We sell bathroom fittings for older houses, where the shower pipes often run on the surface or come straight out of the tiles.
We need an exposed thermostatic shower valve with one control for temperature and a separate one for flow.

1. Volume: 20,000 a year. Works cost: no more than £70, complete.
2. Supplies: two 15 mm copper tubes (EN 1057) come square out of the wall at 150 mm centres. Real walls vary, so it must take 145 to 155 mm.
3. Hot is normally on the left. Where the pipes are crossed, the installer must be able to put it right without ordering a second version.
4. Outlet: a rigid 15 mm copper riser going straight up. All three connections have G1/2 threads, so that plumbers can use their own connectors.
5. Size, controls included: 150 mm out from the wall, 210 mm wide, 240 mm high. Mass: 3.5 kg at most, as it hangs on a tiled wall.
6. Pressure: 10 bar static, up to 5 bar running. Hot supply: 55 to 75 °C.
7. Flow: at least 25 l/min at 3 bar.
8. The mix may shift by no more than 2 K when one supply falls from 3 to 2 bar.
9. The user can't set it above 45 °C. If the cold supply fails, the outlet must not settle above 50 °C.
10. Coldest to hottest takes less than one turn. Shut to fully open takes less than half a turn, and the user can see at a glance whether it is on. Wet hands must manage both: 1.5 N m at most.
11. Either control may be forced against its end stop with 5 N m.
12. The temperature mechanism can be replaced from the front, with the valve on the wall.
13. Period looks: bright metal with white details.

We have a foundry, a press shop, machining, polishing and plating. Outside, we can call on forges, moulders of plastic and rubber, potteries, spring makers, tube benders, zinc die casters and the usual fittings suppliers.

---

**What the numbers ask for**

Three loads size the metal. Static pressure is 10 bar, or 1 N/mm². Each stop must take 5 N m. A cartridge that comes out at the front is also pushed out by the water behind it: on a 43 mm bore that is 1,452 mm² × 1 N/mm² = 1.45 kN.

The 2 K limit sizes the thermostat. The hot and cold gaps must open far enough for the flow, yet the wax must move them across their whole stroke within a few kelvin.

**Two controls inside 210 by 150 mm**

A horizontal bar with a handle at each end is the common layout. The handles would sit outside the inlets. At 155 mm centres, with 22.5 mm elbows and about 33 mm of handle at each end, it comes to about 243 mm. That is too wide.

Both controls in line on one axis also fail. The thermostat with its handle reaches 131.6 mm from the wall, and the flow discs with their hub need another 47 mm, about 179 mm in all.

So I put the thermostat on a low axis square to the wall, with the flow control 80 mm above it. The inlets enter the sides of the body 43 mm from the wall. Mixed water collects round the back of the cartridge, climbs a neck 25 mm from the wall, passes the flow discs and enters the riser. With the lever upright the valve is 209 mm high.

**Shut off after the mixing**

Shutting each supply separately needs two valves worked together. One valve in the mixed water needs one pair of discs, which suits the cost aim. The price is that the body is always under pressure and the supplies meet inside it, so each inlet gets a check valve.

The valve is a pair of lapped alumina discs with two quadrant ports. Together they open 43 mm², and a quarter turn shuts them. The lever stands upright when off and lies to the side when on. A 3 mm cross pin in the stem stops on seats in the cartridge. At 5 N m each end carries about 300 N, or 43 N/mm² in shear.

**A shuttle that pressure hardly moves**

A 26 mm plate closing against 10 bar would need 531 N, far more than small springs give. I use a sliding shuttle instead, with an O-ring round its middle and a lip at each end. The lips seat at almost the O-ring's diameter, so pressure acts only on a narrow ring: 43 mm², or 43 N at 10 bar.

The shuttle is 16 mm long between seats 17 mm apart. At mid-stroke each gap is 0.5 mm, about 40 mm² round the lip.

The wax element moves 0.2 mm/K, so the full 1 mm stroke takes 5 K. I estimate a shift of 1.8 K when a supply falls from 3 to 2 bar. An element of half that rate would roughly double the shift and miss the target.

A return spring of 51 N pushes the shuttle forward, off the hot seat. The wax pin pushes against a piston backed by a 141 N spring. That leaves nearly 90 N to shut the hot seat before the piston gives. The piston then takes up further growth of the wax, up to 4.7 mm with the element at 85 °C and the control at cold.

**Cold to hot in less than a turn**

The fast element needs 3.5 mm of feed to get from cold to 43 °C. A 2 mm lead would need 1.75 turns. A two-start trapezoidal thread, 12 mm with a 4 mm lead, does it in 315°. Its helix is only 6.6°, so friction in the thread, thrust washer and O-rings holds the setting. It is left-handed, so that anticlockwise is hotter.

A stop ring on a 40-tooth spline sets the end of travel. One tooth is 9°, or 0.1 mm, or 0.5 K. The hot stop is set at 43 °C.

**Walls that vary and pipes that are crossed**

Eccentric unions would take up the spread, but they also swing the connections up and down. Instead each elbow screws into the body on M20 × 1 and can stand 3 mm in or out. Its two O-rings slide in a smooth 22.5 mm mouth, and both still seal at 156 mm centres.

The cartridge shell has its two ports opposite each other. Turned half round, it takes hot from the right. One M8 dog-point screw from below holds it, in either of two opposite holes. The thrust puts 1,452 N / 23.8 mm² = 61 N/mm² on the dog. A cast pad leaves 8.5 mm of metal in front of that screw, where there would otherwise be 1.5 mm.

**Metal and white parts at 20,000 a year**

- **Body:** gravity die-cast brass CC754S over a sand core, because no tool can cut the room round the cartridge. Its round wall is 4.5 mm thick: 1 × 27 / 4.5 = 6 N/mm². The flat back, just as thick, governs: 0.75 × 1 × 27² / 4.5² = 27 N/mm². The wall flange is cast on, which saves a piece and a joint.
- **Elbows and crosshead:** hot-forged CW617N, then machined. The crosshead needs 3° of draft and a parting line through its arms.
- **Flow housing:** hot-forged CW617N, with every passage reachable by a drill.
- **Cartridge pieces, nuts and trim:** turned from bar or tube, with flats and windows milled. Most dry trim is free-cutting C360.
- **White sleeve and handle insert:** glazed porcelain suits the period, but its size varies in firing and it costs more to fit. Moulded melamine serves the £70 aim.
- **Stop ring:** moulded acetal. **Seals:** moulded rubber. **Springs:** coiled stainless wire.

Visible brass is polished and chromed.

**What we buy**

We buy the wax element, disc pair, check valves, strainers, olives, O-rings, clips, washers, pins and screws. Seats and grooves follow their standard sizes.

**Building it up**

1. Screw the bottom plug and flow housing into the body. Face the housing forward and lock it with the ring on the neck.
2. Load the elbows with check valves and strainers, and screw them in.
3. Build the flow cartridge and screw it in.
4. Build the thermostatic cartridge, push it in and fit the retaining screw.
5. Run water and turn the spindle until it comes out at 38 °C. Fit the shroud, then the stop ring with its tooth a quarter turn from the hot end of the track.
6. Fit the skirt, crosshead and lever, then the olives and nuts.
7. On site, drive four wall screws past the barrel on the diagonals and tighten the nuts.

**Check against the brief**

- **Cost:** not costed; to be priced against £70 before release. The cast-on flange, single shut-off, melamine and standard bought parts serve it.
- **Inlets:** met, 144 to 156 mm. At the widest setting about 4 mm of full elbow thread is still engaged.
- **Crossed pipes:** met by turning the cartridge.
- **Outlet and threads:** met, 15 mm tube and G1/2 at all three.
- **Size:** met, 131.6 mm out, 209 mm high, and 187.5 mm wide with the elbows fully out.
- **Mass:** met, 3.17 kg.
- **Pressure and hot supply:** to be tested. Wall stress is low, and the element is rated to 85 °C.
- **Flow:** to be tested; estimated at 32 l/min at 3 bar. The squeezed seal behind the discs bulges into the waterway and may cost some of that.
- **Steadiness:** to be tested; the estimate of 1.8 K leaves little room.
- **Hottest setting:** 43 °C by the stop, to be tested. With the cold gone, the whole stroke adds at most 5 K, so 48 °C; also to be tested.
- **Travel:** met, 315° and 90°. The lever's position shows whether it is on.
- **Effort:** to be tested. The feed thread needs about 0.2 N m at 141 N, and 0.3 N m at the 227 N of full overtravel, plus washer and seal friction. The flow lever's effort is still to be worked out.
- **Forced stops:** to be tested. The acetal tooth sees about 12 N/mm² in shear. The M6 lever rod is nearer its limit: 63 N at the finial bends it at the hub with 63 × 66 / 12.7 = 327 N/mm², against a yield of 450. Tightening adds to that; work out both together, and thicken the rod if they pass 450.
- **Front service:** met for the cartridge: crosshead, skirt, stop ring and shroud come off forwards, then one screw frees it.
- **Looks:** met, with chromed brass and white melamine.

Two weak spots remain. The elbows have no caps, so cleaning a strainer means taking the valve off the wall. That stays open until they get a front cap, and a bore behind it wide enough to let the check valve and strainer out forwards. And because the body stays under pressure, its outer seals are loaded day and night; their life at 10 bar is yet to be tested.

design.py (build123d, millimetres) builds the pieces and their assembly, and ends with product, the parts list, where each made piece names the folder of its shop programs. Its other words: bodies: what moves as one, the first standing still; joins: how the copies of a body hold; joints: a tree, each at 0 in the pose drawn; holds_by: the pair that keeps a setting, or hand, or load; stops: copies that meet at the end of a range; couples: gears, screws, belts and cables; followers: pushed along until they touch; springs: their two ends; order: each copy with the way it comes from, and how far; show: about six seconds of the product at work; stands: false if it is held, hung or bolted down; mounted: what a wall, door or bench holds; yearly: how many are made in a year; spec: the ratings, loads, sizes and flows of such a product; lead: screwed in along its way. Part 1 of 2:

FILE: design.py
"""Exposed twin thermostatic shower valve. Round pieces are built about their own Z, which points away from the wall or up."""
from math import acos, asin, cos, degrees, pi, radians, sin, tan

from build123d import *


# Layout: depths are from the wall, heights from the main axis
INLET_X, INLET_DEPTH, NECK_DEPTH, FLOW_HEIGHT = 75, 43, 25, 80
COLD_SWING, HOT_SWING, FLOW_SWING = 225, 90, 90  # the crosshead's are from 38 C
PLAY = 0.2  # on the diameter of pieces that are pushed together

# Threads: major diameter, pitch
G12 = (20.955, 1.814)  # ISO 228 G1/2
M4, M6, M8, M16, M20, M22 = (4, 0.7), (6, 1), (8, 0.75), (16, 1), (20, 1), (22, 1)
M24, M30, M8_COARSE = (24, 1), (30, 1), (8, 1.25)
# The feed is ISO 2904 Tr 12 x 4 P2, left-handed; screw and nut have the same groove
FEED_D, FEED_CORE, FEED_LEAD, FEED_STARTS, FEED_CREST, FEED_ROOT_W, FEED_ANGLE = 12, 10, 4, 2, 0.25, 0.65, 30
FEED_PITCH, FEED_ROOTS = FEED_LEAD / FEED_STARTS, (FEED_CORE - 2 * FEED_CREST, FEED_D + 2 * FEED_CREST)
RELIEF, PIPE_RELIEF, FEED_RELIEF, UNDERCUT = 1.5, 2.65, 3.15, 0.3  # thread reliefs: three widths, and how much wider than a nut's thread

# O-rings: bore (the groove's diameter), cord
PORT_RING, PLUG_RING, SHAFT_RING, CHECK_RING, SHUTTLE_RING = (20, 1.5), (18, 1.5), (7.5, 1.5), (11.5, 1.5), (23.5, 1.5)
SHELL_RING, HEAD_RING, CARTRIDGE_RING = (40, 2), (28, 1.5), (18, 2)
GROOVE_W = {1.5: 2, 2: 2.65}  # by cord

# Involute splines: module, teeth
STOP_SPLINE, LEVER_SPLINE, SPLINE_PLAY = (0.6, 40), (0.3, 30), 0.03

# Compression ends for 15 mm copper tube to EN 1057
TUBE_D, TUBE_BORE, TUBE_SOCKET = 15, 15.2, 10
OLIVE_D, OLIVE_END_D, OLIVE_L, OLIVE_TAPER, CONE_L = 17.6, 16, 7, 2, 3
TAKE_UP = 2  # the nuts stand hand-tight, with room for the turn that crimps the olive
CONE_GAP, CONE_LEAD = OLIVE_L - 2 * OLIVE_TAPER, 0.5
CONE_MOUTH = OLIVE_D + CONE_LEAD * (OLIVE_D - TUBE_BORE) / CONE_L

# Body
FLANGE_D, FLANGE_T, FLANGE_ROOT, FLANGE_BEVEL, BARREL_D, BODY_L, DIAL_D = 86, 7, 8.5, 3, 63, 71, 68
SCREW_CIRCLE, SCREW_HOLE, SCREW_SEAT_D, SCREW_SEAT = 77, 4.5, 8.5, 7
WALL_SCREW_L = 40
BOSS_D, BOSS_X, NECK_D, NECK_TOP, DRAIN_D, DRAIN_FOOT, BOSS_BLEND = 28.5, 50, 29, 41, 26, 40, 6.5
JACKET_D, JACKET_HEIGHT, JACKET, PAD_W, PAD_FROM, INLET_PORT_D = 54, 50, (4.5, 51), 25, 28, 11
BORE_D, MOUTH_D, BORE_LEAD, REGISTER_D, REGISTER_BORE, REGISTER_L = 43, 44.5, (59, 61), 62.8, 57, 7
KEEPER_DEPTH, KEEPER_L, DOG_D, DOG_L, DOG_HOLE, DOG_FLOOR = 65.5, 12, 5.5, 4.2, 5.6, 18.5  # the cartridge's retaining screw, ISO 4028 M8
KEEPER_PAD = 21.5  # from the axis to the pad in front of that screw, as cast
SEAL_BORE, INLET_MOUTH_L, NECK_MOUTH_L, MOUTH_L, INLET_FLOOR, OUTLET_FLOOR = 22.5, 13, 6.5, 3, 24, 20
PLUG_D, PLUG_T, PLUG_AF, PLUG_TURN = 28, 3.5, 25, 8
PLUG_L, PLUG_HOLLOW, PLUG_MOUTH_D = 8.5, 14, 20.5

# Elbows, nuts and roses
ELBOW_D, ELBOW_TAIL, ELBOW_SHOULDER = 22.5, 32.3, 21
# Each elbow screws 3 mm in or out, for pipe centres of 144 to 156; further out, its first O-ring appears while the second still seals
ELBOW_NOSE, ELBOW_LAND, ELBOW_GROOVES, ELBOW_BORE = 46, (21, 34.5), (29.5, 32.5), 12
CHECK_D, CHECK_L, CHECK_SEAT, STRAINER_T, TAIL_BORE, TAIL_FLOOR = 14, 12, 6.5, 1, 12.5, 5
CLIP_BORE, CLIP_D, CLIP_T, CLIP_W = 15, 15.7, 1, 1.1  # DIN 472 ring 15
LEAD_L = 1.4  # a lead-in of 20 degrees for an O-ring, 1 mm wider than its bore
NUT_AF, NUT_CORNERS, NUT_BACK, NUT_HEX, NUT_L, NUT_TURN = 25, 28.5, 2, (5.3, 15.5), 17, -12
NUT_RELIEF, NUT_GROOVE = INLET_DEPTH - ELBOW_TAIL - TAKE_UP - NUT_BACK, 2
ROSE_D, ROSE_RIM, ROSE_L = 31.5, 2, 7

# Thermostatic cartridge
STROKE, SHUTTLE_BORE, SHUTTLE_D, SHUTTLE_L, LIP_EDGE, LIP_LAND, LIP_BORE, WEB_T = 1, 26, 25.93, 16, 0.1, 0.4, 23.5, 5
WATERWAY_D, WATERWAY_CIRCLE, WATERWAYS = 4.2, 17.6, 6
SEAT, LAND, RING_ROOM = (SHUTTLE_L + STROKE) / 2, 4, 33  # the shuttle's land reaches so far each way, with a ring room at each end
SHELL_BACK, SHELL_STEP, SHELL_RELIEF, SHELL_GROOVE, SHELL_FRONT = -33, -14, 12, 14.2, BODY_L - INLET_DEPTH
CAGE_D, CAGE_BORE, CAGE_FLOOR, CAGE_HOLE, SPRING_SEAT_D, SPRING_FLOOR = 25, 20, -28, 8, 13.5, -30
CAGE_WINDOW = (-27, 7, 6.5)  # from, width, off the axis
POCKET, POCKET_FLOOR, PORT_SLOT, PORT_LEVEL = (23, 18, 5.5), 18, (12.5, 4), (LAND + SEAT) / 2  # pocket: length, width, corner
PORT_SEAL_W, PORT_SEAL_T, PORT_SEAL_R = 2.5, 4.25, 18.5  # free, with a crown that is squeezed by a fifth all round
HEAD_SEAT, HEAD_NOSE_D, HEAD_NOSE_END = SEAT - SHELL_FRONT, 27.3, SHELL_RELIEF - SHELL_FRONT
HEAD_FLANGE_D, HEAD_FLANGE_T, HEAD_AF, HEAD_HEX_END, HEAD_NECK_D, HEAD_NECK, HEAD_END = 38, 2.5, 32, 8, 22.4, (17, 26.5), 31
HEAD_BORE, HEAD_FLOOR, GUIDE_END = 18.5, 23.5, -4
BUSH_AF, BUSH_HEX_L, BUSH_L, BUSH_FLOOR, BUSH_CLIP, BUSH_DEPTH = 18, 14.5, 40, 30, 1.5, 49.5
PISTON_T, PISTON_STEM_D, OVERTRAVEL = 2, 9.5, 5  # the stem passes the crests of the feed nut
PISTON_DEPTH = BUSH_DEPTH + BUSH_CLIP + CLIP_T
BULB_D, BULB_L, COLLAR_D, COLLAR_T, GUIDE_D, GUIDE_L, WAX_PIN_D, WAX_PIN_L = 9, 16, 13, 3.5, 7, 8, 3, 12
# The pin moves fast while the wax melts and slowly outside that band: the hot stop is at 43 C, and the cold stop shuts the hot seat
WAX_RATE, WAX_BAND, WAX_SLOW_RATE, WAX_RANGE, WAX_DRAWN = 0.2, (30, 48), 0.02, (5, 85), 38  # mm a kelvin, and degrees C
WAX_STROKE = [WAX_RATE * (edge - WAX_DRAWN) + WAX_SLOW_RATE * (end - edge) for edge, end in zip(WAX_BAND, WAX_RANGE)]
# The overtravel spring presses nearly three times as hard as the return spring, so the shuttle shuts the hot seat against 10 bar before the piston gives
RETURN_SPRING = dict(wire=1.5, outer=13, active_coils=6, free_length=34.5, fitted_length=-SPRING_FLOOR - WEB_T / 2 - COLLAR_T)
OVERTRAVEL_SPRING = dict(wire=2.2, outer=14.5, active_coils=6, free_length=33.2, fitted_length=BUSH_FLOOR - BUSH_CLIP - CLIP_T - PISTON_T)
STOP_D, STOP_T, TOOTH_W, TOOTH_R, TOOTH_GAP = 30, HEAD_END - HEAD_NECK[1], 6, 16.5, 0.3  # the gap is between the tooth's tip and the skirt

# Spindle and flow stem, each from the front of its flange
SHAFT_BORE, SHAFT_D, WASHER_D, WASHER_T, E_CLIP_D, END_FLOAT = 10, 9.93, 14, 0.5, 8, 0.1
SQUARE, SQUARE_HOLE, SQUARE_PILOT = 7.5, 7.6, 7.7
SPINDLE_DEPTH = BODY_L + HEAD_FLOOR - WASHER_T
SPINDLE_TIP, SPINDLE_FLANGE_D, SPINDLE_FLANGE_T, SPINDLE_SHOULDER, SPINDLE_END = -13, 17, 2, 10.5, 22.5
SPINDLE_GROOVES, SPINDLE_CLIP, SPINDLE_TAP = (2.8, 5.8), HEAD_END - HEAD_FLOOR + WASHER_T + END_FLOAT, 11
SCREW_START = SPINDLE_TIP - FEED_PITCH / 2
NUT_START = SPINDLE_DEPTH + SCREW_START - 1.5 * FEED_PITCH - BUSH_DEPTH  # the nut's grooves lie between the screw's
STEM_FLANGE_D, STEM_FLANGE_T, TANG_W, TANG_H, STEM_NECK, STEM_END, STEM_GROOVES = 14.6, 5, 3, 1.5, 14.5, 29.3, (6, 10)
STEM_CLIP_D, STEM_CLIP_OUTER, STEM_CLIP_T = 7, 14, 0.9  # DIN 6799 7, which passes the crests of the flow collar's thread
STOP_PIN_D, STOP_PIN_L, STOP_PIN_CRESTS, STOP_SEAT_D = 3, 18, 3.1, 3.3

# Shroud and crosshead
SHROUD_L = 26.5
SHROUD_BORE, SHROUD_FLOOR, SHROUD_HOLE, SHROUD_SCREW_L, SPOT_DEPTH = REGISTER_D + PLAY, 24.5, 25.5, 4, 1.5
SKIRT_DEPTH, SKIRT_D, SKIRT_FACE_D, SKIRT_L = 99, 41, 38.5, 8
SKIRT_BORE, SKIRT_FLOOR, TRACK_DEPTH = STOP_D + 0.5, SPINDLE_DEPTH + SPINDLE_SHOULDER - SKIRT_DEPTH, 3.4
CROSS_DEPTH, CROSS_D, CROSS_FRONT, FORGE_DRAFT = 121, 28.4, 7, 3
CROSS_BACK = SKIRT_DEPTH + SKIRT_L - CROSS_DEPTH
BALL_D, BALL_R, WAIST_D, WAIST_R, ROOT_D = 14, 28, 6.6, 17, 11.5
CROSS_FLOOR, CROSS_SCREW_L, WIDE_T, WAVE_T = -4, 10, 1, 0.5
BEZEL_D, BEZEL_T, INSERT_D, INSERT_T, INSERT_CROWN = 28, 3, 24, 2, 0.6
BEZEL_SPIGOT, BEZEL_BORE = 5.5, 14

# Flow housing, from where its barrel and lower leg cross
HOUSING_D, HOUSING_BACK, HOUSING_FRONT, HOUSING_ROUND, LEG_BLEND = 38, -16.5, 30, 8, 3
LEG_D, BEAD_D, BEAD_L, BEAD_RIDGE, RISER_D, RISER_OFFSET, RISER_LIP_D, RISER_LIP = 28, 30, 7, 3.9, 25, 8.5, 30.5, 28.8
FOOT = FLOW_HEIGHT - NECK_TOP
RISER_RING_D, RISER_RING = 27, 29.8
LEG_END_D, LEG_END, BEAD_FLOOR, TURN_ROOM = 27.8, (FOOT - 9, FOOT - 5.7), 5, 0.7  # the housing may stand half a turn higher or lower
SPIGOT_GROOVE, SPIGOT_LAND, SPIGOT_END = FOOT + 3, FOOT + NECK_MOUTH_L - TURN_ROOM, FOOT + 13.5
SPIGOT_BORE, SPIGOT_FLOOR, PASSAGE_D, PASSAGE_OFFSET, RISER_END = 16.5, 15, 10, 3.2, 41.5
REAR_BORE, REAR_FLOOR, FLOW_SEAT, CHAMBER_D, CHAMBER, RING_BORE = 12, -9, 3, 24, (3.3, 17), 21.2
CARTRIDGE_SEAT, CARTRIDGE_RECESS_D = 27, 25
RISER_NUT_FOOT, RISER_NUT_D, RISER_NUT_AF, RISER_NUT_TOP_D, RISER_NUT_L, RISER_NUT_TURN = 30.8, 33, 30, 21.5, 17.4, 15
RISER_NUT_RELIEF, RISER_NUT_RECESS = RISER_END + TAKE_UP - RISER_NUT_FOOT, 1.2

# Flow cartridge, from its shoulder
NOSE_D, NOSE_BORE, NOSE_TIP, NOSE_END, NOSE_FLOOR = 18.4, 15, -23.6, -9.5, -8.5
CARTRIDGE_D, CARTRIDGE_T, CARTRIDGE_AF, CARTRIDGE_HEX_END, CARTRIDGE_END = 24, 1.5, 17, 5, 10
DISC_D, FIXED_T, TURNING_T, DISC_PORT_D, DISC_LAND, DISC_RELIEF, FLUTE_D, LUG_R = 14.8, 2.4, 4.5, 12, 0.6, 2.6, 3, 6.7
GLAND_D, GLAND_FLOOR, BASE_SEAL_D, BASE_SEAL_BORE, BASE_SEAL_T = 16.6, -20.4, 17, 12.4, 4  # the seal is oversize, and so keeps the discs in
CARTRIDGE_DEPTH = NECK_DEPTH + CARTRIDGE_SEAT
STEM_DEPTH = CARTRIDGE_DEPTH + NOSE_FLOOR - WASHER_T
STEM_CLIP = CARTRIDGE_END - NOSE_FLOOR + WASHER_T + END_FLOAT
LAPPED_DEPTH = STEM_DEPTH - STEM_FLANGE_T - TURNING_T
PORT_FROM, PORT_W = LAPPED_DEPTH - CARTRIDGE_DEPTH + 0.4, 8.5
STOP_LEVEL, STOP_ANGLE = NOSE_FLOOR - WASHER_T - STEM_FLANGE_T / 2, FLOW_SWING / 2 - degrees(asin((STOP_SEAT_D - STOP_PIN_D) / NOSE_BORE))
PORT_OFF = NOSE_BORE / 2 * cos(radians(STOP_ANGLE))

# Lever
FLOW_COLLAR_D, FLOW_COLLAR_L, HUB_D, HUB_DEPTH, HUB_L, LEVER_DEPTH = 30.5, 7, 28, 62.3, 12.7, 68
FLOW_COLLAR_BORE, FLOW_COLLAR_FLOOR, HUB_RECESS_D, HUB_RECESS, HUB_PILOT, HUB_SOCKET = 22, 3.3, 17.5, 1.2, 8.3, 11.2
GRUB_L, GRUB_GROOVE = 8, M4[0] + PLAY
LEVER_FOOT, LEVER_NECK_D, LEVER_NECK_L, CUP_D, CUP_TOP = 13.2, 9, 4.2, 19, 10.8
SLEEVE_FOOT_D, SLEEVE_D, SLEEVE_L, SLEEVE_ROUND, FINIAL_D, FINIAL_L = 16.3, 23.6, 49.6, 4.5, 14, 12.4
CUP_FLOOR, SOFT_D, SOFT_T, SLEEVE_BORES, ROD_L, ROD_FOOT, FINIAL_TAP = 8.6, 12, 1.6, (8, 6.4), 75, 5.5, 8.5
SLEEVE_FOOT, SLEEVE_RECESS = LEVER_FOOT + CUP_FLOOR + SOFT_T, SLEEVE_L - 1.4
FINIAL_FOOT = SLEEVE_FOOT + SLEEVE_RECESS + SOFT_T

CUT, UP = Mode.SUBTRACT, (Align.CENTER, Align.CENTER, Align.MIN)
TO_TOP, TO_BOTTOM, TO_RIGHT, TO_LEFT = Rot(-90, 0, 0), Rot(90, 0, 0), Rot(0, 90, 0), Rot(0, -90, 0)


def section(*corners):
    """Half a section about Z from corners (diameter, z); a third value rounds the corner, or chamfers it if negative."""
    with BuildSketch(Plane.XZ) as sketch:
        Polygon(*[(d / 2, z) for d, z, *_ in corners], align=None)
        for d, z, size in (c for c in corners if len(c) == 3):
            corner = sketch.vertices().sort_by_distance((d / 2, z, 0))[0]
            fillet(corner, size) if size > 0 else chamfer(corner, -size)
    return sketch.sketch


def turn(*corners, at=Location(), mode=Mode.ADD):
    revolve(at * section(*corners), Axis.Z.located(at), mode=mode)


def bore(d, start, end, at=Location()):
    turn((0, start), (d, start), (d, end), (0, end), at=at, mode=CUT)


def groove(d, start, end, at=Location()):
    turn((d, start), (d + 8, start), (d + 8, end), (d, end), at=at, mode=CUT)


def ring_groove(ring, middle, at=Location()):
    groove(ring[0], middle - GROOVE_W[ring[1]] / 2, middle + GROOVE_W[ring[1]] / 2, at)


def ring_seat(d, face, length, at=Location()):
    turn((0, face - length), (d, face - length), (d, face - 0.5), (d + 1, face), (0, face), at=at, mode=CUT)


def relief(thread, start, end, at=Location()):
    groove(thread[0] - 1.5 * thread[1], start, end, at)


def undercut(thread, start, end):
    bore(thread[0] + UNDERCUT, start, end)


def flats(count, across, start, end):
    with Locations((0, 0, start)), PolarLocations(across / 2, count, 90):
        Box(BORE_D, BORE_D, end - start, align=(Align.MIN, Align.CENTER, Align.MIN), mode=CUT)


def socket(sides, across, start, end):
    with BuildSketch(Plane.XY.offset(start)) as sketch:
        RegularPolygon(across / 2, sides, major_radius=False, rotation=45 * (sides == 4))
    extrude(sketch.sketch, end - start, mode=CUT)


def spline_d(spline):
    return spline[0] * (spline[1] + 2)


def spline_outline(spline, play=0):
    """Corners of the teeth, with one on X; with play, those of the socket."""
    (module, teeth), pressure = spline, radians(20)
    pitch, flank = module * teeth / 2, []
    for r in pitch - (0.95 if play else 1.25) * module, pitch, pitch + 1.1 * module + play:
        roll = acos(min(pitch * cos(pressure) / r, 1))
        flank.append((r, pi / 2 / teeth + tan(pressure) - pressure - tan(roll) + roll + play / r))
    tooth = [(r, -half) for r, half in flank] + flank[::-1]
    return [(r * cos(2 * pi * n / teeth + half), r * sin(2 * pi * n / teeth + half)) for n in range(teeth) for r, half in tooth]


def splined(spline, start, end, inside=False):
    with BuildSketch(Plane.XY.offset(start)) as cut:
        if not inside:
            Circle(spline_d(spline))
        Polygon(*spline_outline(spline, SPLINE_PLAY * inside), align=None, mode=Mode.ADD if inside else CUT)
    extrude(cut.sketch, end - start, mode=CUT)


def windows(start, width, off):
    with Locations((0, 0, start)), PolarLocations(off, 2):
        Box(BORE_D, BORE_D, width, align=(Align.MIN, Align.CENTER, Align.MIN), mode=CUT)


def tube_socket(mouth, way, at=Location()):
    """The olive's cone and the socket for the tube."""
    turn((0, mouth), (OLIVE_D, mouth), (TUBE_BORE, mouth + way * CONE_L), (TUBE_BORE, mouth + way * TUBE_SOCKET), (0, mouth + way * TUBE_SOCKET), at=at, mode=CUT)


def blends(part):
    """The curves along which two round bodies run into each other."""
    return part.edges().filter_by(GeomType.BSPLINE)


def core_d(thread):
    return 19 if thread == G12 else round(thread[0] - thread[1], 1)


# The body's four sockets: place, face, mouth diameter and length, thread, floor
NECK, DRAIN = Pos(0, 0, NECK_DEPTH) * TO_TOP, Pos(0, 0, NECK_DEPTH) * TO_BOTTOM
HOT_BOSS, COLD_BOSS = Pos(0, 0, INLET_DEPTH) * TO_LEFT, Pos(0, 0, INLET_DEPTH) * TO_RIGHT
SOCKETS = [(NECK, NECK_TOP, SEAL_BORE, NECK_MOUTH_L, M22, OUTLET_FLOOR), (DRAIN, DRAIN_FOOT, PLUG_MOUTH_D, MOUTH_L, M20, OUTLET_FLOOR),
           *((boss, BOSS_X, SEAL_BORE, INLET_MOUTH_L, M20, INLET_FLOOR) for boss in (HOT_BOSS, COLD_BOSS))]
KEEPER, SPOT = Pos(0, 0, KEEPER_DEPTH) * TO_BOTTOM, Pos(0, 0, BODY_L + REGISTER_L / 2) * TO_BOTTOM
SPOT_FLOOR = REGISTER_D / 2 - SPOT_DEPTH


def body_outside():
    sunk = BARREL_D - 0.2  # flange and lip blend into the barrel
    with BuildPart() as body:
        with Locations((0, 0, -10)):
            Cylinder(BARREL_D / 2, BODY_L + 8, align=UP, rotation=(0, 0, 45))
        for place, d, end in (NECK, NECK_D, NECK_TOP), (DRAIN, DRAIN_D, DRAIN_FOOT):
            turn((0, 20), (d + (end - 20) / 10, 20), (d, end), (0, end), at=place)
        for place in HOT_BOSS, COLD_BOSS:
            turn((0, 20), (BOSS_D, 20), (BOSS_D, BOSS_X), (0, BOSS_X), at=place)
        fillet(blends(body), BOSS_BLEND)
        split(bisect_by=Plane.XY.offset(FLANGE_BEVEL))
        turn((0, 0), (FLANGE_D, 0, -FLANGE_BEVEL), (FLANGE_D, FLANGE_T, 2.5), (sunk, FLANGE_ROOT, 2.5), (sunk, BODY_L - 6, 5),
             (DIAL_D, BODY_L - 3, 1), (DIAL_D, BODY_L, 0.8), (0, BODY_L))
    return body.part


def body_jacket():
    """The cored room for mixed water; it passes above and below the two pads on which the cartridge's ports seal."""
    with BuildPart() as jacket:
        with BuildSketch(Plane.XY.offset(JACKET[0])) as room:
            Circle(JACKET_D / 2)
            Rectangle(2 * JACKET_D, JACKET_HEIGHT, mode=Mode.INTERSECT)
            fillet(room.vertices().filter_by(lambda v: abs(v.Y) > 1), 10)
        extrude(amount=JACKET[1] - JACKET[0])
        with Locations((0, 0, PAD_FROM)):
            Box(2 * JACKET_D, PAD_W, JACKET[1], align=UP, mode=CUT)
        fillet(jacket.edges().filter_by(Axis.Z).filter_by(lambda e: abs(abs(e.center().Y) - PAD_W / 2) < 0.1) + jacket.edges().filter_by(Plane.XY), 2.5)
    return jacket.part


def body_recess(length):
    """The cored hollow of the register; its flat leaves the pad that bears the cartridge's thrust in front of the retaining screw."""
    with BuildPart() as recess:
        with BuildSketch(Plane.XY.offset(BODY_L)) as room:
            Circle(REGISTER_BORE / 2)
            split(bisect_by=Plane.XZ.offset(KEEPER_PAD), keep=Keep.BOTTOM)
            fillet(room.vertices().group_by(Axis.Y)[0], 3)
        extrude(amount=length)
        fillet(recess.edges().group_by(Axis.Z)[0], 2)
    return recess.part

def make_body():
    front = BODY_L + REGISTER_L
    with BuildPart() as body:
        add(body_outside())
        turn((0, BODY_L), (REGISTER_D, BODY_L), (REGISTER_D, front, -0.5), (0, front))
        add([body_jacket(), body_recess(REGISTER_L)], mode=CUT)
        turn((0, PAD_FROM - 3), (BORE_D, PAD_FROM - 3), (BORE_D, BORE_LEAD[0]), (MOUTH_D, BORE_LEAD[1]), (MOUTH_D, BODY_L - LEAD_L), (MOUTH_D + 1, BODY_L),
             (MOUTH_D + 1, front), (0, front), mode=CUT)
        for boss in HOT_BOSS, COLD_BOSS:
            bore(INLET_PORT_D, 0, BOSS_X, boss)
        bore(M8_COARSE[0], 0, DIAL_D, KEEPER)
        bore(GRUB_GROOVE, SPOT_FLOOR, DIAL_D, SPOT)
        for place, face, mouth_d, mouth_l, thread, floor in SOCKETS:
            bore(core_d(thread), floor, face, place)
            bore(thread[0], floor + 1.5 * thread[1], face, place)
            ring_seat(mouth_d, face, mouth_l, place)
        with Locations((0, 0, SCREW_SEAT)), PolarLocations(SCREW_CIRCLE / 2, 4, 45):
            Cylinder(SCREW_SEAT_D / 2, FLANGE_T, align=UP, mode=CUT)
            Cylinder(SCREW_HOLE / 2, 3 * FLANGE_T, mode=CUT)
    return body.part


def make_plug():
    with BuildPart() as plug:
        turn((0, -PLUG_L), (M20[0], -PLUG_L, -0.7), (M20[0], 0), (PLUG_D, 0), (PLUG_D, PLUG_T, -0.3), (0, PLUG_T))
        groove(PLUG_RING[0], -GROOVE_W[1.5], 0)
        bore(PLUG_HOLLOW, -PLUG_L, -1)
        flats(6, PLUG_AF, 0, PLUG_T)
    return plug.part


def elbow_outside(nose, tail):
    with BuildPart() as elbow:
        Sphere(ELBOW_D / 2, rotation=(90, 0, 0))
        Cylinder(ELBOW_D / 2, nose, align=UP, rotation=(0, 90, 0))
        Cylinder(ELBOW_D / 2, tail, align=UP, rotation=(180, 0, 0))
    return elbow.part


def make_elbow():
    """The nose, along X, screws into the body; the tail points to the wall."""
    land, tail, strainer, socket_end = ELBOW_D - PLAY, Rot(180, 0, 0), CHECK_SEAT + CHECK_L, ELBOW_TAIL - TUBE_SOCKET
    with BuildPart() as elbow:
        add(elbow_outside(ELBOW_LAND[0], ELBOW_SHOULDER))
        turn((0, ELBOW_LAND[0]), (ELBOW_D, ELBOW_LAND[0]), (land, ELBOW_LAND[0] + 1), (land, ELBOW_LAND[1]), (M20[0], ELBOW_LAND[1]), (M20[0], ELBOW_NOSE, -0.7), (0, ELBOW_NOSE), at=TO_RIGHT)
        for middle in ELBOW_GROOVES:
            ring_groove(PORT_RING, middle, TO_RIGHT)
        relief(M20, ELBOW_LAND[1], ELBOW_LAND[1] + RELIEF, TO_RIGHT)
        turn((0, ELBOW_SHOULDER), (G12[0], ELBOW_SHOULDER), (G12[0], ELBOW_TAIL, -1.2), (0, ELBOW_TAIL), at=tail)
        relief(G12, ELBOW_SHOULDER, ELBOW_SHOULDER + PIPE_RELIEF, tail)
        tube_socket(ELBOW_TAIL, -1, tail)
        turn((0, CHECK_SEAT), (CHECK_D, CHECK_SEAT), (CHECK_D, strainer - LEAD_L), (CLIP_BORE, strainer), (CLIP_BORE, socket_end - 1), (TUBE_BORE, socket_end),
             (0, socket_end), at=tail, mode=CUT)
        bore(CLIP_D, strainer + STRAINER_T, strainer + STRAINER_T + CLIP_W, tail)
        bore(TAIL_BORE, -TAIL_FLOOR, CHECK_SEAT, tail)
        bore(ELBOW_BORE, 0, ELBOW_NOSE, TO_RIGHT)
    return elbow.part


def make_inlet_nut():
    tail, cone = SEAL_BORE - PLAY, INLET_DEPTH - ELBOW_TAIL - CONE_GAP - NUT_BACK
    with BuildPart() as nut:
        turn((TUBE_BORE, 0), (tail, 0, -0.4), (tail, NUT_HEX[0]), (NUT_CORNERS, NUT_HEX[0], -0.4), (NUT_CORNERS, NUT_HEX[1], -0.4),
             (NUT_AF - 0.5, NUT_HEX[1]), (NUT_AF - 0.5, NUT_L, 0.8), (G12[0], NUT_L), (G12[0], NUT_RELIEF),
             (CONE_MOUTH, NUT_RELIEF), (CONE_MOUTH, cone + CONE_LEAD), (TUBE_BORE, cone - CONE_L))
        undercut(G12, NUT_RELIEF, NUT_RELIEF + PIPE_RELIEF)
        ring_groove(PORT_RING, NUT_GROOVE)
        flats(6, NUT_AF, *NUT_HEX)
    return nut.part


def make_rose():
    with BuildPart() as rose:
        turn((SEAL_BORE, 0), (ROSE_D, 0), (ROSE_D, ROSE_RIM, 1), (ROSE_D - 2.5, ROSE_RIM), (ROSE_D - 3.5, ROSE_L, 2.2), (SEAL_BORE, ROSE_L, -0.3))
    return rose.part


def make_shell():
    """Holds the hot seat. Its hot and cold ports lie opposite, as do the holes for the retaining screw: turned half round, it suits crossed supplies."""
    shoulder, keeper = BORE_LEAD[1] - PLAY - INLET_DEPTH, Pos(0, 0, KEEPER_DEPTH - INLET_DEPTH)
    with BuildPart() as shell:
        turn((CAGE_HOLE, SHELL_BACK), (CAGE_D, SHELL_BACK, -0.5), (CAGE_D, SHELL_STEP), (BORE_D - PLAY, SHELL_STEP, -1), (BORE_D - PLAY, shoulder), (MOUTH_D - PLAY, shoulder),
             (MOUTH_D - PLAY, SHELL_FRONT, -0.5), (M30[0], SHELL_FRONT), (M30[0], LAND), (SHUTTLE_BORE + 1, LAND), (SHUTTLE_BORE, LAND - LEAD_L), (SHUTTLE_BORE, -SEAT),
             (CAGE_BORE, -SEAT), (CAGE_BORE, CAGE_FLOOR), (SPRING_SEAT_D, CAGE_FLOOR), (SPRING_SEAT_D, SPRING_FLOOR), (CAGE_HOLE, SPRING_FLOOR))
        ring_seat(M30[0] + 0.5, SHELL_FRONT, MOUTH_L)
        bore(RING_ROOM, -SEAT, -LAND)
        bore(RING_ROOM, LAND, SHELL_RELIEF)
        ring_groove(SHELL_RING, SHELL_GROOVE)
        windows(*CAGE_WINDOW)
        for side in TO_LEFT, TO_RIGHT:
            with BuildSketch(Plane(side).offset(POCKET_FLOOR)):
                RectangleRounded(*POCKET)
            extrude(amount=BORE_D, mode=CUT)
            with BuildSketch(Plane(side).offset(SHUTTLE_BORE / 2 + 1)), Locations((-PORT_LEVEL, 0)):
                SlotOverall(*PORT_SLOT, rotation=90)
            extrude(amount=BORE_D, mode=CUT)
        for side in TO_TOP, TO_BOTTOM:
            turn((0, DOG_FLOOR - 0.3 * DOG_HOLE), (DOG_HOLE, DOG_FLOOR), (DOG_HOLE, BORE_D), (0, BORE_D), at=keeper * side, mode=CUT)
    return shell.part


def make_port_seal():
    """Lies in a pocket of the shell, and seals round the body's inlet port."""
    with BuildPart() as seal:
        with BuildSketch():
            RectangleRounded(*POCKET)
            RectangleRounded(POCKET[0] - 2 * PORT_SEAL_W, POCKET[1] - 2 * PORT_SEAL_W, POCKET[2] - PORT_SEAL_W, mode=CUT)
        extrude(amount=2 * PORT_SEAL_T)
        with Locations((0, 0, PORT_SEAL_T - PORT_SEAL_R)):
            Cylinder(PORT_SEAL_R, 2 * POCKET[0], rotation=(0, 90, 0), mode=Mode.INTERSECT)
    return seal.part


def make_head():
    """Its rear face is the cold seat. The stop ring is set on its spline, half a kelvin a tooth."""
    hexagon, tips = HEAD_AF + 4, spline_d(STOP_SPLINE)
    with BuildPart() as head:
        turn((HEAD_BORE, HEAD_SEAT), (HEAD_NOSE_D, HEAD_SEAT, -0.3), (HEAD_NOSE_D, HEAD_NOSE_END), (M30[0], HEAD_NOSE_END, -0.7), (M30[0], 0),
             (HEAD_FLANGE_D, 0), (HEAD_FLANGE_D, HEAD_FLANGE_T, -0.3), (hexagon, HEAD_FLANGE_T), (hexagon, HEAD_HEX_END, -0.5), (tips, HEAD_HEX_END), (tips, HEAD_END, -0.5),
             (SHAFT_BORE, HEAD_END), (SHAFT_BORE, HEAD_FLOOR, -0.5), (HEAD_BORE, HEAD_FLOOR))
        groove(HEAD_RING[0], -GROOVE_W[1.5], 0)
        groove(HEAD_NECK_D, *HEAD_NECK)
        splined(STOP_SPLINE, HEAD_NECK[1], HEAD_END)
        flats(6, HEAD_AF, HEAD_FLANGE_T, HEAD_HEX_END)
        socket(6, BUSH_AF + PLAY, HEAD_SEAT, GUIDE_END)
    return head.part


def make_shuttle():
    """Its lips seat at nearly the diameter that its O-ring seals, so the supplies' pressures hardly push it."""
    end, web, lip = SHUTTLE_L / 2, WEB_T / 2, SHUTTLE_D - 2 * (LIP_EDGE + LIP_LAND)
    with BuildPart() as shuttle:
        turn((M8[0], 0), (SHUTTLE_D, 0), (SHUTTLE_D, end, -LIP_EDGE), (lip, end), (LIP_BORE, end - 1), (LIP_BORE, web), (M8[0], web))
        mirror(about=Plane.XY)
        ring_groove(SHUTTLE_RING, 0)
        with PolarLocations(WATERWAY_CIRCLE / 2, WATERWAYS, 30):
            Hole(WATERWAY_D / 2)
    return shuttle.part


def feed_grooves(root, crest, start, count):
    """Cuts the feed thread as half turns, the first from X at z = start."""
    depth = 1.2 * (crest - root) / 2
    flank = abs(depth) * tan(radians(FEED_ANGLE / 2))
    with BuildPart(mode=Mode.PRIVATE) as cut:
        with BuildSketch(Plane.XZ), Locations((root / 2, start)):
            Polygon((0, -FEED_ROOT_W / 2), (depth, -FEED_ROOT_W / 2 - flank), (depth, FEED_ROOT_W / 2 + flank), (0, FEED_ROOT_W / 2), align=None)
        sweep(path=Edge.make_helix(FEED_LEAD, FEED_PITCH, root / 2, (0, 0, start), lefthand=True), is_frenet=True)
    with Locations([(0, 0, n * FEED_PITCH) for n in range(count)]), PolarLocations(0, FEED_STARTS):
        add(cut.part, mode=CUT)


def bush_blank():
    with BuildPart() as bush:
        turn((CLIP_BORE, 0, -0.3), (BUSH_AF + 2.4, 0, -0.3), (BUSH_AF + 2.4, BUSH_HEX_L), (BUSH_AF - PLAY, BUSH_HEX_L), (BUSH_AF - PLAY, BUSH_L, -0.5),
             (FEED_CORE, BUSH_L), (FEED_CORE, BUSH_FLOOR), (CLIP_BORE, BUSH_FLOOR))
        bore(CLIP_D, BUSH_CLIP, BUSH_CLIP + CLIP_W)
        flats(6, BUSH_AF, 0, BUSH_HEX_L)
    return bush.part


def make_bush():
    with BuildPart() as bush:
        add(bush_blank())
        feed_grooves(FEED_ROOTS[1], FEED_CORE, NUT_START, 8)
    return bush.part


def make_piston():
    end = SPINDLE_DEPTH + SPINDLE_TIP - OVERTRAVEL - PISTON_DEPTH
    with BuildPart() as piston:
        turn((0, 0), (CLIP_BORE - PLAY, 0, -0.2), (CLIP_BORE - PLAY, PISTON_T), (PISTON_STEM_D, PISTON_T), (PISTON_STEM_D, end, -1), (0, end))
    return piston.part


def shaft(grooves, clip, end):
    """What spindle and flow stem share: two O-ring grooves and a groove for the E-clip."""
    turn((0, 0), (SHAFT_D, 0), (SHAFT_D, end, -0.5), (0, end))
    for middle in grooves:
        ring_groove(SHAFT_RING, middle)
    groove(E_CLIP_D, clip, clip + CLIP_W)


def tapped(thread, mouth, way, depth):
    """A blind tapped hole along Z, with the drill's run-out and point."""
    floor = mouth + way * (depth + 1.5 * thread[1])
    bore(thread[0], mouth, mouth + way * depth)
    turn((0, mouth), (core_d(thread), mouth), (core_d(thread), floor), (0, floor + way * 0.18 * core_d(thread)), mode=CUT)


def spindle_blank():
    with BuildPart() as spindle:
        shaft(SPINDLE_GROOVES, SPINDLE_CLIP, SPINDLE_END)
        flats(4, SQUARE, SPINDLE_SHOULDER, SPINDLE_END)
        turn((0, SPINDLE_TIP), (FEED_D, SPINDLE_TIP, -1.4), (FEED_D, -SPINDLE_FLANGE_T), (0, -SPINDLE_FLANGE_T))
        groove(FEED_ROOTS[0] - PLAY, -SPINDLE_FLANGE_T - FEED_RELIEF, -SPINDLE_FLANGE_T)
        turn((0, -SPINDLE_FLANGE_T), (SPINDLE_FLANGE_D, -SPINDLE_FLANGE_T), (SPINDLE_FLANGE_D, 0, -0.3), (0, 0))
        tapped(M4, SPINDLE_END, -1, SPINDLE_TAP)
    return spindle.part


def make_spindle():
    with BuildPart() as spindle:
        add(spindle_blank())
        feed_grooves(FEED_ROOTS[0], FEED_D, SCREW_START, 5)
    return spindle.part


def make_stop_ring():
    with BuildPart() as ring:
        with BuildSketch():
            Circle(STOP_D / 2)
            SlotCenterPoint((0, 0.75 * TOOTH_R), (0, TOOTH_R), TOOTH_W - 0.1)
            Circle(TOOTH_R + TOOTH_W / 2 - TOOTH_GAP, mode=Mode.INTERSECT)
        extrude(amount=STOP_T / 2, both=True)
        splined(STOP_SPLINE, -STOP_T, STOP_T, inside=True)
    return ring.part


def make_shroud():
    """Sits on the body's register; a grub screw from below enters a spot there, and keeps the dial upright."""
    with BuildPart() as shroud:
        turn((SHROUD_BORE, 0, -0.3), (DIAL_D, 0, 0.8), (DIAL_D, SHROUD_L, 1.5), (SHROUD_HOLE, SHROUD_L), (SHROUD_HOLE, SHROUD_FLOOR), (SHROUD_BORE, SHROUD_FLOOR, 1.5))
        bore(M4[0], 0, DIAL_D, Pos(0, 0, REGISTER_L / 2) * TO_BOTTOM)
    return shroud.part


def make_skirt():
    """The track under it ends on the stop ring's tooth."""
    with BuildPart() as skirt:
        turn((SKIRT_BORE, 0), (SKIRT_D, 0, 0.5), (SKIRT_D, 4.5, 1), (SKIRT_FACE_D, 4.5), (SKIRT_FACE_D, SKIRT_L, 1.5),
             (SQUARE_PILOT, SKIRT_L), (SQUARE_PILOT, SKIRT_FLOOR), (SKIRT_BORE, SKIRT_FLOOR))
        socket(4, SQUARE_HOLE, 0, SKIRT_L)
        with BuildSketch():
            SlotArc(Edge.make_circle(TOOTH_R, start_angle=90 - HOT_SWING, end_angle=90 + COLD_SWING), TOOTH_W)
            with PolarLocations(TOOTH_R, 2, 90 - HOT_SWING, 2 * (HOT_SWING + COLD_SWING)):
                Rectangle(TOOTH_W, TOOTH_W, align=(Align.MAX, Align.CENTER))
        extrude(amount=TRACK_DEPTH, mode=CUT)
    return skirt.part


def crosshead_outside(back, front):
    narrows = 2 * radians(FORGE_DRAFT)
    with BuildPart() as arm:
        with BuildSketch(Plane.XZ):
            with BuildLine():
                ball = CenterArc((0, BALL_R), BALL_D / 2, 90, -125)
                flank = Line(ball @ 1, ball @ 1 + (ball % 1) * 1.5)
                waist = Spline(flank @ 1, (WAIST_D / 2, WAIST_R), (ROOT_D / 2, CROSS_D / 2 - 1.5), tangents=(ball % 1, (0.8, -0.6)))
                Polyline(waist @ 1, (0, CROSS_D / 2 - 1.5), ball @ 0)
            make_face()
        revolve(axis=Axis.Z)
    with BuildPart() as cross:
        turn((0, back), (CROSS_D + narrows * back, back), (CROSS_D, 0), (CROSS_D - narrows * front, front), (0, front), at=Rot(0, 0, 45))
        with PolarLocations(0, 4):
            add(TO_RIGHT * arm.part)
    return cross.part


def make_crosshead():
    with BuildPart() as cross:
        add(crosshead_outside(CROSS_BACK, CROSS_FRONT))
        bore(M20[0], CROSS_FLOOR, CROSS_FRONT)
        undercut(M20, CROSS_FLOOR, CROSS_FLOOR + RELIEF)
        bore(SQUARE_PILOT, CROSS_BACK, 0)
        socket(4, SQUARE_HOLE, CROSS_BACK, 0)
    return cross.part


def make_bezel():
    seat = INSERT_D + 0.1
    with BuildPart() as bezel:
        turn((BEZEL_BORE, -BEZEL_SPIGOT), (M20[0], -BEZEL_SPIGOT, -0.7), (M20[0], 0), (BEZEL_D, 0, -0.3), (BEZEL_D, BEZEL_T, 1),
             (seat, BEZEL_T), (seat, BEZEL_T - INSERT_T), (BEZEL_BORE, BEZEL_T - INSERT_T))
        relief(M20, -RELIEF, 0)
    return bezel.part


def make_insert():
    with BuildPart() as insert:
        with BuildSketch(Plane.XZ):
            with BuildLine():
                crown = TangentArc((0, INSERT_T + INSERT_CROWN), (INSERT_D / 2, INSERT_T), tangent=(1, 0))
                Polyline(crown @ 1, (INSERT_D / 2, 0), (0, 0), crown @ 0)
            make_face()
        revolve(axis=Axis.Z)
    return insert.part


RISER = Pos(0, 0, RISER_OFFSET) * TO_TOP

def housing_outside():
    with BuildPart() as housing:
        turn((0, HOUSING_BACK), (HOUSING_D, HOUSING_BACK + 1.5, HOUSING_ROUND), (HOUSING_D, HOUSING_FRONT), (0, HOUSING_FRONT), at=Rot(0, 0, 90))
        turn((0, 8), (LEG_D, 8), (LEG_D, LEG_END[0]), (0, LEG_END[0]), at=TO_BOTTOM)
        turn((0, 0), (RISER_D, 0), (RISER_D, RISER_LIP - 4, 6), (RISER_LIP_D, RISER_LIP - 1.2), (RISER_LIP_D, RISER_LIP), (0, RISER_LIP), at=RISER)
        fillet(blends(housing), LEG_BLEND)
    return housing.part


def make_flow_housing():
    land, locking = SEAL_BORE - PLAY, FOOT - TURN_ROOM
    with BuildPart() as housing:
        add(housing_outside())
        turn((0, LEG_END[0]), (LEG_D, LEG_END[0]), (LEG_END_D, LEG_END[0] + 1), (LEG_END_D, LEG_END[1]), (M24[0], LEG_END[1]), (M24[0], locking, -0.6), (land, locking),
             (land, SPIGOT_LAND - 0.5), (M22[0], SPIGOT_LAND), (M22[0], SPIGOT_END, -0.7), (0, SPIGOT_END), at=TO_BOTTOM)
        relief(M24, LEG_END[1], LEG_END[1] + RELIEF, TO_BOTTOM)
        ring_groove(PORT_RING, SPIGOT_GROOVE, TO_BOTTOM)
        relief(M22, SPIGOT_LAND, SPIGOT_LAND + RELIEF, TO_BOTTOM)
        turn((0, RISER_LIP), (RISER_RING_D, RISER_LIP), (RISER_RING_D, RISER_RING), (G12[0], RISER_RING), (G12[0], RISER_END, -1.2), (0, RISER_END), at=RISER)
        relief(G12, RISER_RING, RISER_RING + PIPE_RELIEF, RISER)
        mouth = CARTRIDGE_SEAT - GROOVE_W[2]
        turn((0, REAR_FLOOR), (REAR_BORE, REAR_FLOOR), (REAR_BORE, FLOW_SEAT), (core_d(G12), FLOW_SEAT), (core_d(G12), CHAMBER[0]), (CHAMBER_D, CHAMBER[0]),
             (CHAMBER_D, CHAMBER[1]), (G12[0], CHAMBER[1]), (G12[0], mouth - 0.3), (RING_BORE, mouth), (RING_BORE, CARTRIDGE_SEAT, -0.4),
             (CARTRIDGE_RECESS_D, CARTRIDGE_SEAT), (CARTRIDGE_RECESS_D, HOUSING_FRONT), (0, HOUSING_FRONT), mode=CUT)
        bore(SPIGOT_BORE, SPIGOT_FLOOR, SPIGOT_END, TO_BOTTOM)
        bore(PASSAGE_D, 0, FOOT, Pos(0, 0, -PASSAGE_OFFSET) * TO_BOTTOM)
        tube_socket(RISER_END, -1, RISER)
        bore(PASSAGE_D, 0, RISER_END, RISER)
    return housing.part


def make_lock_ring():
    """The bead on the neck: screwed down, it locks the flow housing facing forward, and its recess covers the leg's end."""
    recess = LEG_END_D + PLAY
    with BuildPart() as ring:
        turn((M24[0], 0), (BEAD_D, 0, -0.2), (BEAD_D, BEAD_RIDGE - 1.4, 1), (BEAD_D + 1.5, BEAD_RIDGE, 1), (recess + 1.3, BEAD_L - 1.3, 2), (recess + 0.8, BEAD_L),
             (recess, BEAD_L), (recess, BEAD_FLOOR), (M24[0], BEAD_FLOOR))
    return ring.part


def make_riser_nut():
    cone, foot = RISER_END + CONE_GAP - RISER_NUT_FOOT, RISER_NUT_AF + 0.2
    with BuildPart() as nut:
        turn((G12[0], 0), (foot, 0, 0.3), (RISER_NUT_D, 4.8, 12), (foot + 1, 9.6, 3), (RISER_NUT_TOP_D, RISER_NUT_L, 0.5), (TUBE_BORE, RISER_NUT_L),
             (TUBE_BORE, cone + CONE_L), (CONE_MOUTH, cone - CONE_LEAD), (CONE_MOUTH, RISER_NUT_RELIEF), (G12[0], RISER_NUT_RELIEF))
        bore(RISER_RING_D + 2 * PLAY, 0, RISER_NUT_RECESS)
        undercut(G12, RISER_NUT_RELIEF - PIPE_RELIEF, RISER_NUT_RELIEF)
        flats(6, RISER_NUT_AF, 0, RISER_NUT_L)
    return nut.part


def make_flow_cartridge():
    """Half-round seats in the ports' edges stop the stem's pin. The fixed disc's lugs lie in two flutes, in front of the base seal's unbroken gland."""
    with BuildPart() as cartridge:
        turn((GLAND_D, NOSE_TIP, -0.2), (NOSE_D, NOSE_TIP), (NOSE_D, NOSE_END), (G12[0], NOSE_END + 1.3), (G12[0], 0), (CARTRIDGE_D, 0), (CARTRIDGE_D, CARTRIDGE_T, -0.3),
             (CARTRIDGE_AF + 2, CARTRIDGE_T), (CARTRIDGE_AF + 2, CARTRIDGE_HEX_END, -0.3), (M16[0], CARTRIDGE_HEX_END), (M16[0], CARTRIDGE_END, -0.7),
             (SHAFT_BORE, CARTRIDGE_END), (SHAFT_BORE, NOSE_FLOOR, -0.5), (NOSE_BORE, NOSE_FLOOR), (NOSE_BORE, GLAND_FLOOR), (GLAND_D, GLAND_FLOOR))
        groove(CARTRIDGE_RING[0], -GROOVE_W[2], 0)
        relief(M16, CARTRIDGE_HEX_END, CARTRIDGE_HEX_END + RELIEF)
        flats(6, CARTRIDGE_AF, CARTRIDGE_T, CARTRIDGE_HEX_END)
        for angle in STOP_ANGLE, -STOP_ANGLE:
            bore(STOP_SEAT_D, -NOSE_D, NOSE_D, Pos(0, 0, STOP_LEVEL) * Rot(0, 0, angle) * TO_RIGHT)
        windows(PORT_FROM, PORT_W, PORT_OFF)
        with Locations((0, 0, NOSE_TIP)), PolarLocations(LUG_R, 2, 90):
            Cylinder(FLUTE_D / 2, PORT_FROM - NOSE_TIP, align=UP, mode=CUT)
    return cartridge.part


def make_base_seal():
    with BuildPart() as seal:
        turn((BASE_SEAL_BORE, 0), (BASE_SEAL_D, 0), (BASE_SEAL_D, BASE_SEAL_T / 2, -0.4), (BASE_SEAL_BORE, BASE_SEAL_T / 2))
        mirror(about=Plane.XY)
    return seal.part


def make_flow_stem():
    """The lever's grub screw enters a groove in the spline; the neck behind it lets the hob run out."""
    teeth, tips, grub = STEM_CLIP + CLIP_W, spline_d(LEVER_SPLINE), LEVER_DEPTH - STEM_DEPTH
    with BuildPart() as stem:
        shaft(STEM_GROOVES, STEM_CLIP, STEM_END)
        groove(STEM_CLIP_D, STEM_NECK, teeth)
        groove(E_CLIP_D, grub - GRUB_GROOVE / 2, grub + GRUB_GROOVE / 2)
        turn((SHAFT_D, STEM_NECK - 0.6), (tips, STEM_NECK), (tips, STEM_END), (SHAFT_D, STEM_END), mode=CUT)
        splined(LEVER_SPLINE, teeth, STEM_END)
        turn((0, -STEM_FLANGE_T - TANG_H), (STEM_FLANGE_D, -STEM_FLANGE_T - TANG_H), (STEM_FLANGE_D, 0, -0.3), (0, 0))
        flats(2, TANG_W, -STEM_FLANGE_T - TANG_H, -STEM_FLANGE_T)
        bore(STOP_PIN_D, -STEM_FLANGE_D, STEM_FLANGE_D, Pos(0, 0, -STEM_FLANGE_T / 2) * TO_RIGHT)
    return stem.part


def make_flow_collar():
    with BuildPart() as collar:
        turn((FLOW_COLLAR_BORE, 0), (HUB_D - 2, 0), (HUB_D - 2, 1.5), (FLOW_COLLAR_D, 1.5, 0.5), (FLOW_COLLAR_D, 5, 1), (HUB_D, 5), (HUB_D, FLOW_COLLAR_L, -0.2),
             (M16[0], FLOW_COLLAR_L), (M16[0], FLOW_COLLAR_FLOOR), (FLOW_COLLAR_BORE, FLOW_COLLAR_FLOOR))
    return collar.part


def make_lever_hub():
    up, down = (Pos(0, 0, LEVER_DEPTH - HUB_DEPTH) * way for way in (TO_TOP, TO_BOTTOM))
    with BuildPart() as hub:
        turn((0, 0), (HUB_D, 0, -0.2), (HUB_D, HUB_L, 0.6), (0, HUB_L))
        bore(HUB_RECESS_D, 0, HUB_RECESS)
        bore(HUB_PILOT, 0, HUB_SOCKET)
        splined(LEVER_SPLINE, 0, HUB_SOCKET - 1, inside=True)
        bore(LEVER_NECK_D, LEVER_FOOT, HUB_D, up)
        bore(core_d(M6), 0, HUB_D, up)
        bore(M6[0], ROD_FOOT, HUB_D, up)
        bore(M4[0], 0, HUB_D, down)
    return hub.part


def make_lever_stem():
    """Locks the rod against the hub, and cups the sleeve."""
    with BuildPart() as stem:
        turn((M6[0], 0), (LEVER_NECK_D - 0.1, 0), (LEVER_NECK_D - 0.1, LEVER_NECK_L), (CUP_D, LEVER_NECK_L, 4), (CUP_D, CUP_TOP, 0.8),
             (SLEEVE_FOOT_D + 0.3, CUP_TOP), (SLEEVE_FOOT_D + 0.3, CUP_FLOOR), (M6[0], CUP_FLOOR))
    return stem.part


def make_sleeve():
    with BuildPart() as sleeve:
        turn((SLEEVE_BORES[0], 0), (SLEEVE_FOOT_D, 0), (SLEEVE_D, SLEEVE_L, SLEEVE_ROUND), (SOFT_D + 0.5, SLEEVE_L),
             (SOFT_D + 0.3, SLEEVE_RECESS), (SLEEVE_BORES[1], SLEEVE_RECESS))
    return sleeve.part


def make_finial():
    with BuildPart() as finial:
        turn((0, 0), (FINIAL_D, 0), (FINIAL_D, FINIAL_L, FINIAL_D / 2 - 0.5), (0, FINIAL_L))
        tapped(M6, 0, 1, FINIAL_TAP)
    return finial.part


def make_washer(outer, inner, thickness):
    with BuildPart() as washer:
        turn((inner, 0), (outer, 0), (outer, thickness), (inner, thickness))
    return washer.part


def make_spring(wire, outer, fitted_length, **_):
    return make_washer(outer, outer - 2 * wire, fitted_length)


def make_o_ring(inner, cord):
    with BuildPart() as ring:
        Torus((inner + cord) / 2, cord / 2)
    return ring.part


def make_circlip(outer, inner, gap, thickness=CLIP_T):
    with BuildPart() as clip:
        with BuildSketch():
            Circle(outer / 2)
            Circle(inner / 2, mode=CUT)
            Rectangle(outer, gap, align=(Align.MIN, Align.CENTER), mode=CUT)
        extrude(amount=thickness)
    return clip.part


def make_olive():
    with BuildPart() as olive:
        turn((TUBE_D, 0), (OLIVE_END_D, 0), (OLIVE_D, OLIVE_TAPER), (OLIVE_D, OLIVE_L - OLIVE_TAPER), (OLIVE_END_D, OLIVE_L), (TUBE_D, OLIVE_L))
    return olive.part


def make_check_valve():
    with BuildPart() as valve:
        add(make_washer(CHECK_D - 0.1, 9, CHECK_L))
        ring_groove(CHECK_RING, CHECK_L / 4)
    return valve.part


def make_strainer():
    with BuildPart() as strainer:
        Cylinder((CLIP_BORE - 0.1) / 2, STRAINER_T, align=UP)
        with GridLocations(2.2, 2.2, 4, 4):
            Box(2, 2, 3 * STRAINER_T, mode=CUT)
    return strainer.part


def make_wax_element():
    """From the front of its collar."""
    with BuildPart() as element:
        turn((0, -COLLAR_T - BULB_L), (BULB_D, -COLLAR_T - BULB_L, 1.5), (BULB_D, -COLLAR_T), (COLLAR_D, -COLLAR_T), (COLLAR_D, 0), (M8[0], 0),
             (M8[0], WEB_T), (GUIDE_D, WEB_T), (GUIDE_D, GUIDE_L), (0, GUIDE_L))
        bore(WAX_PIN_D + 0.05, PISTON_DEPTH - WAX_PIN_L + WAX_STROKE[0] - INLET_DEPTH + WEB_T / 2, GUIDE_L)
    return element.part


def make_pin(d, length):
    with BuildPart() as pin:
        turn((0, 0), (d, 0, -d / 10), (d, length, -d / 10), (0, length))
    return pin.part


def make_stop_pin():
    """The middle third's grooves raise crests that bite in the stem."""
    with BuildPart() as pin:
        add(make_pin(STOP_PIN_D, STOP_PIN_L))
        with Locations((0, 0, STOP_PIN_L / 2)), PolarLocations(STOP_PIN_CRESTS / 2 - 0.2, 3):
            Cylinder(0.2, STOP_PIN_L / 3)
    return pin.part


def quadrants(start, reach):
    with BuildSketch() as ports:
        with PolarLocations(0, 2, start), Locations((DISC_LAND, DISC_LAND)):
            Rectangle(DISC_D, DISC_D, align=(Align.MIN, Align.MIN))
        Circle(reach / 2, mode=Mode.INTERSECT)
    return ports.sketch


def make_fixed_disc():
    with BuildPart() as disc:
        with BuildSketch():
            Circle(DISC_D / 2)
            with PolarLocations(LUG_R, 2, 135):
                Circle((FLUTE_D - PLAY) / 2)
            add(quadrants(0, DISC_PORT_D), mode=CUT)
        extrude(amount=-FIXED_T)
    return disc.part


def make_turning_disc():
    with BuildPart() as disc:
        Cylinder(DISC_D / 2, TURNING_T, align=UP)
        extrude(quadrants(90, NOSE_D), DISC_RELIEF, dir=(0, 0, 1), mode=CUT)
        with Locations((0, 0, TURNING_T - TANG_H)):
            Box(NOSE_D, TANG_W + 0.1, TANG_H, align=UP, mode=CUT)
    return disc.part


def make_wall_screw():
    with BuildPart() as screw:
        turn((0, -WALL_SCREW_L), (4, 4 - WALL_SCREW_L), (4, 0), (8, 0), (8, 4, 3.4), (0, 4))
        with Locations((0, 0, 2.4)):
            Box(8, 1, 2, align=UP, mode=CUT)
    return screw.part
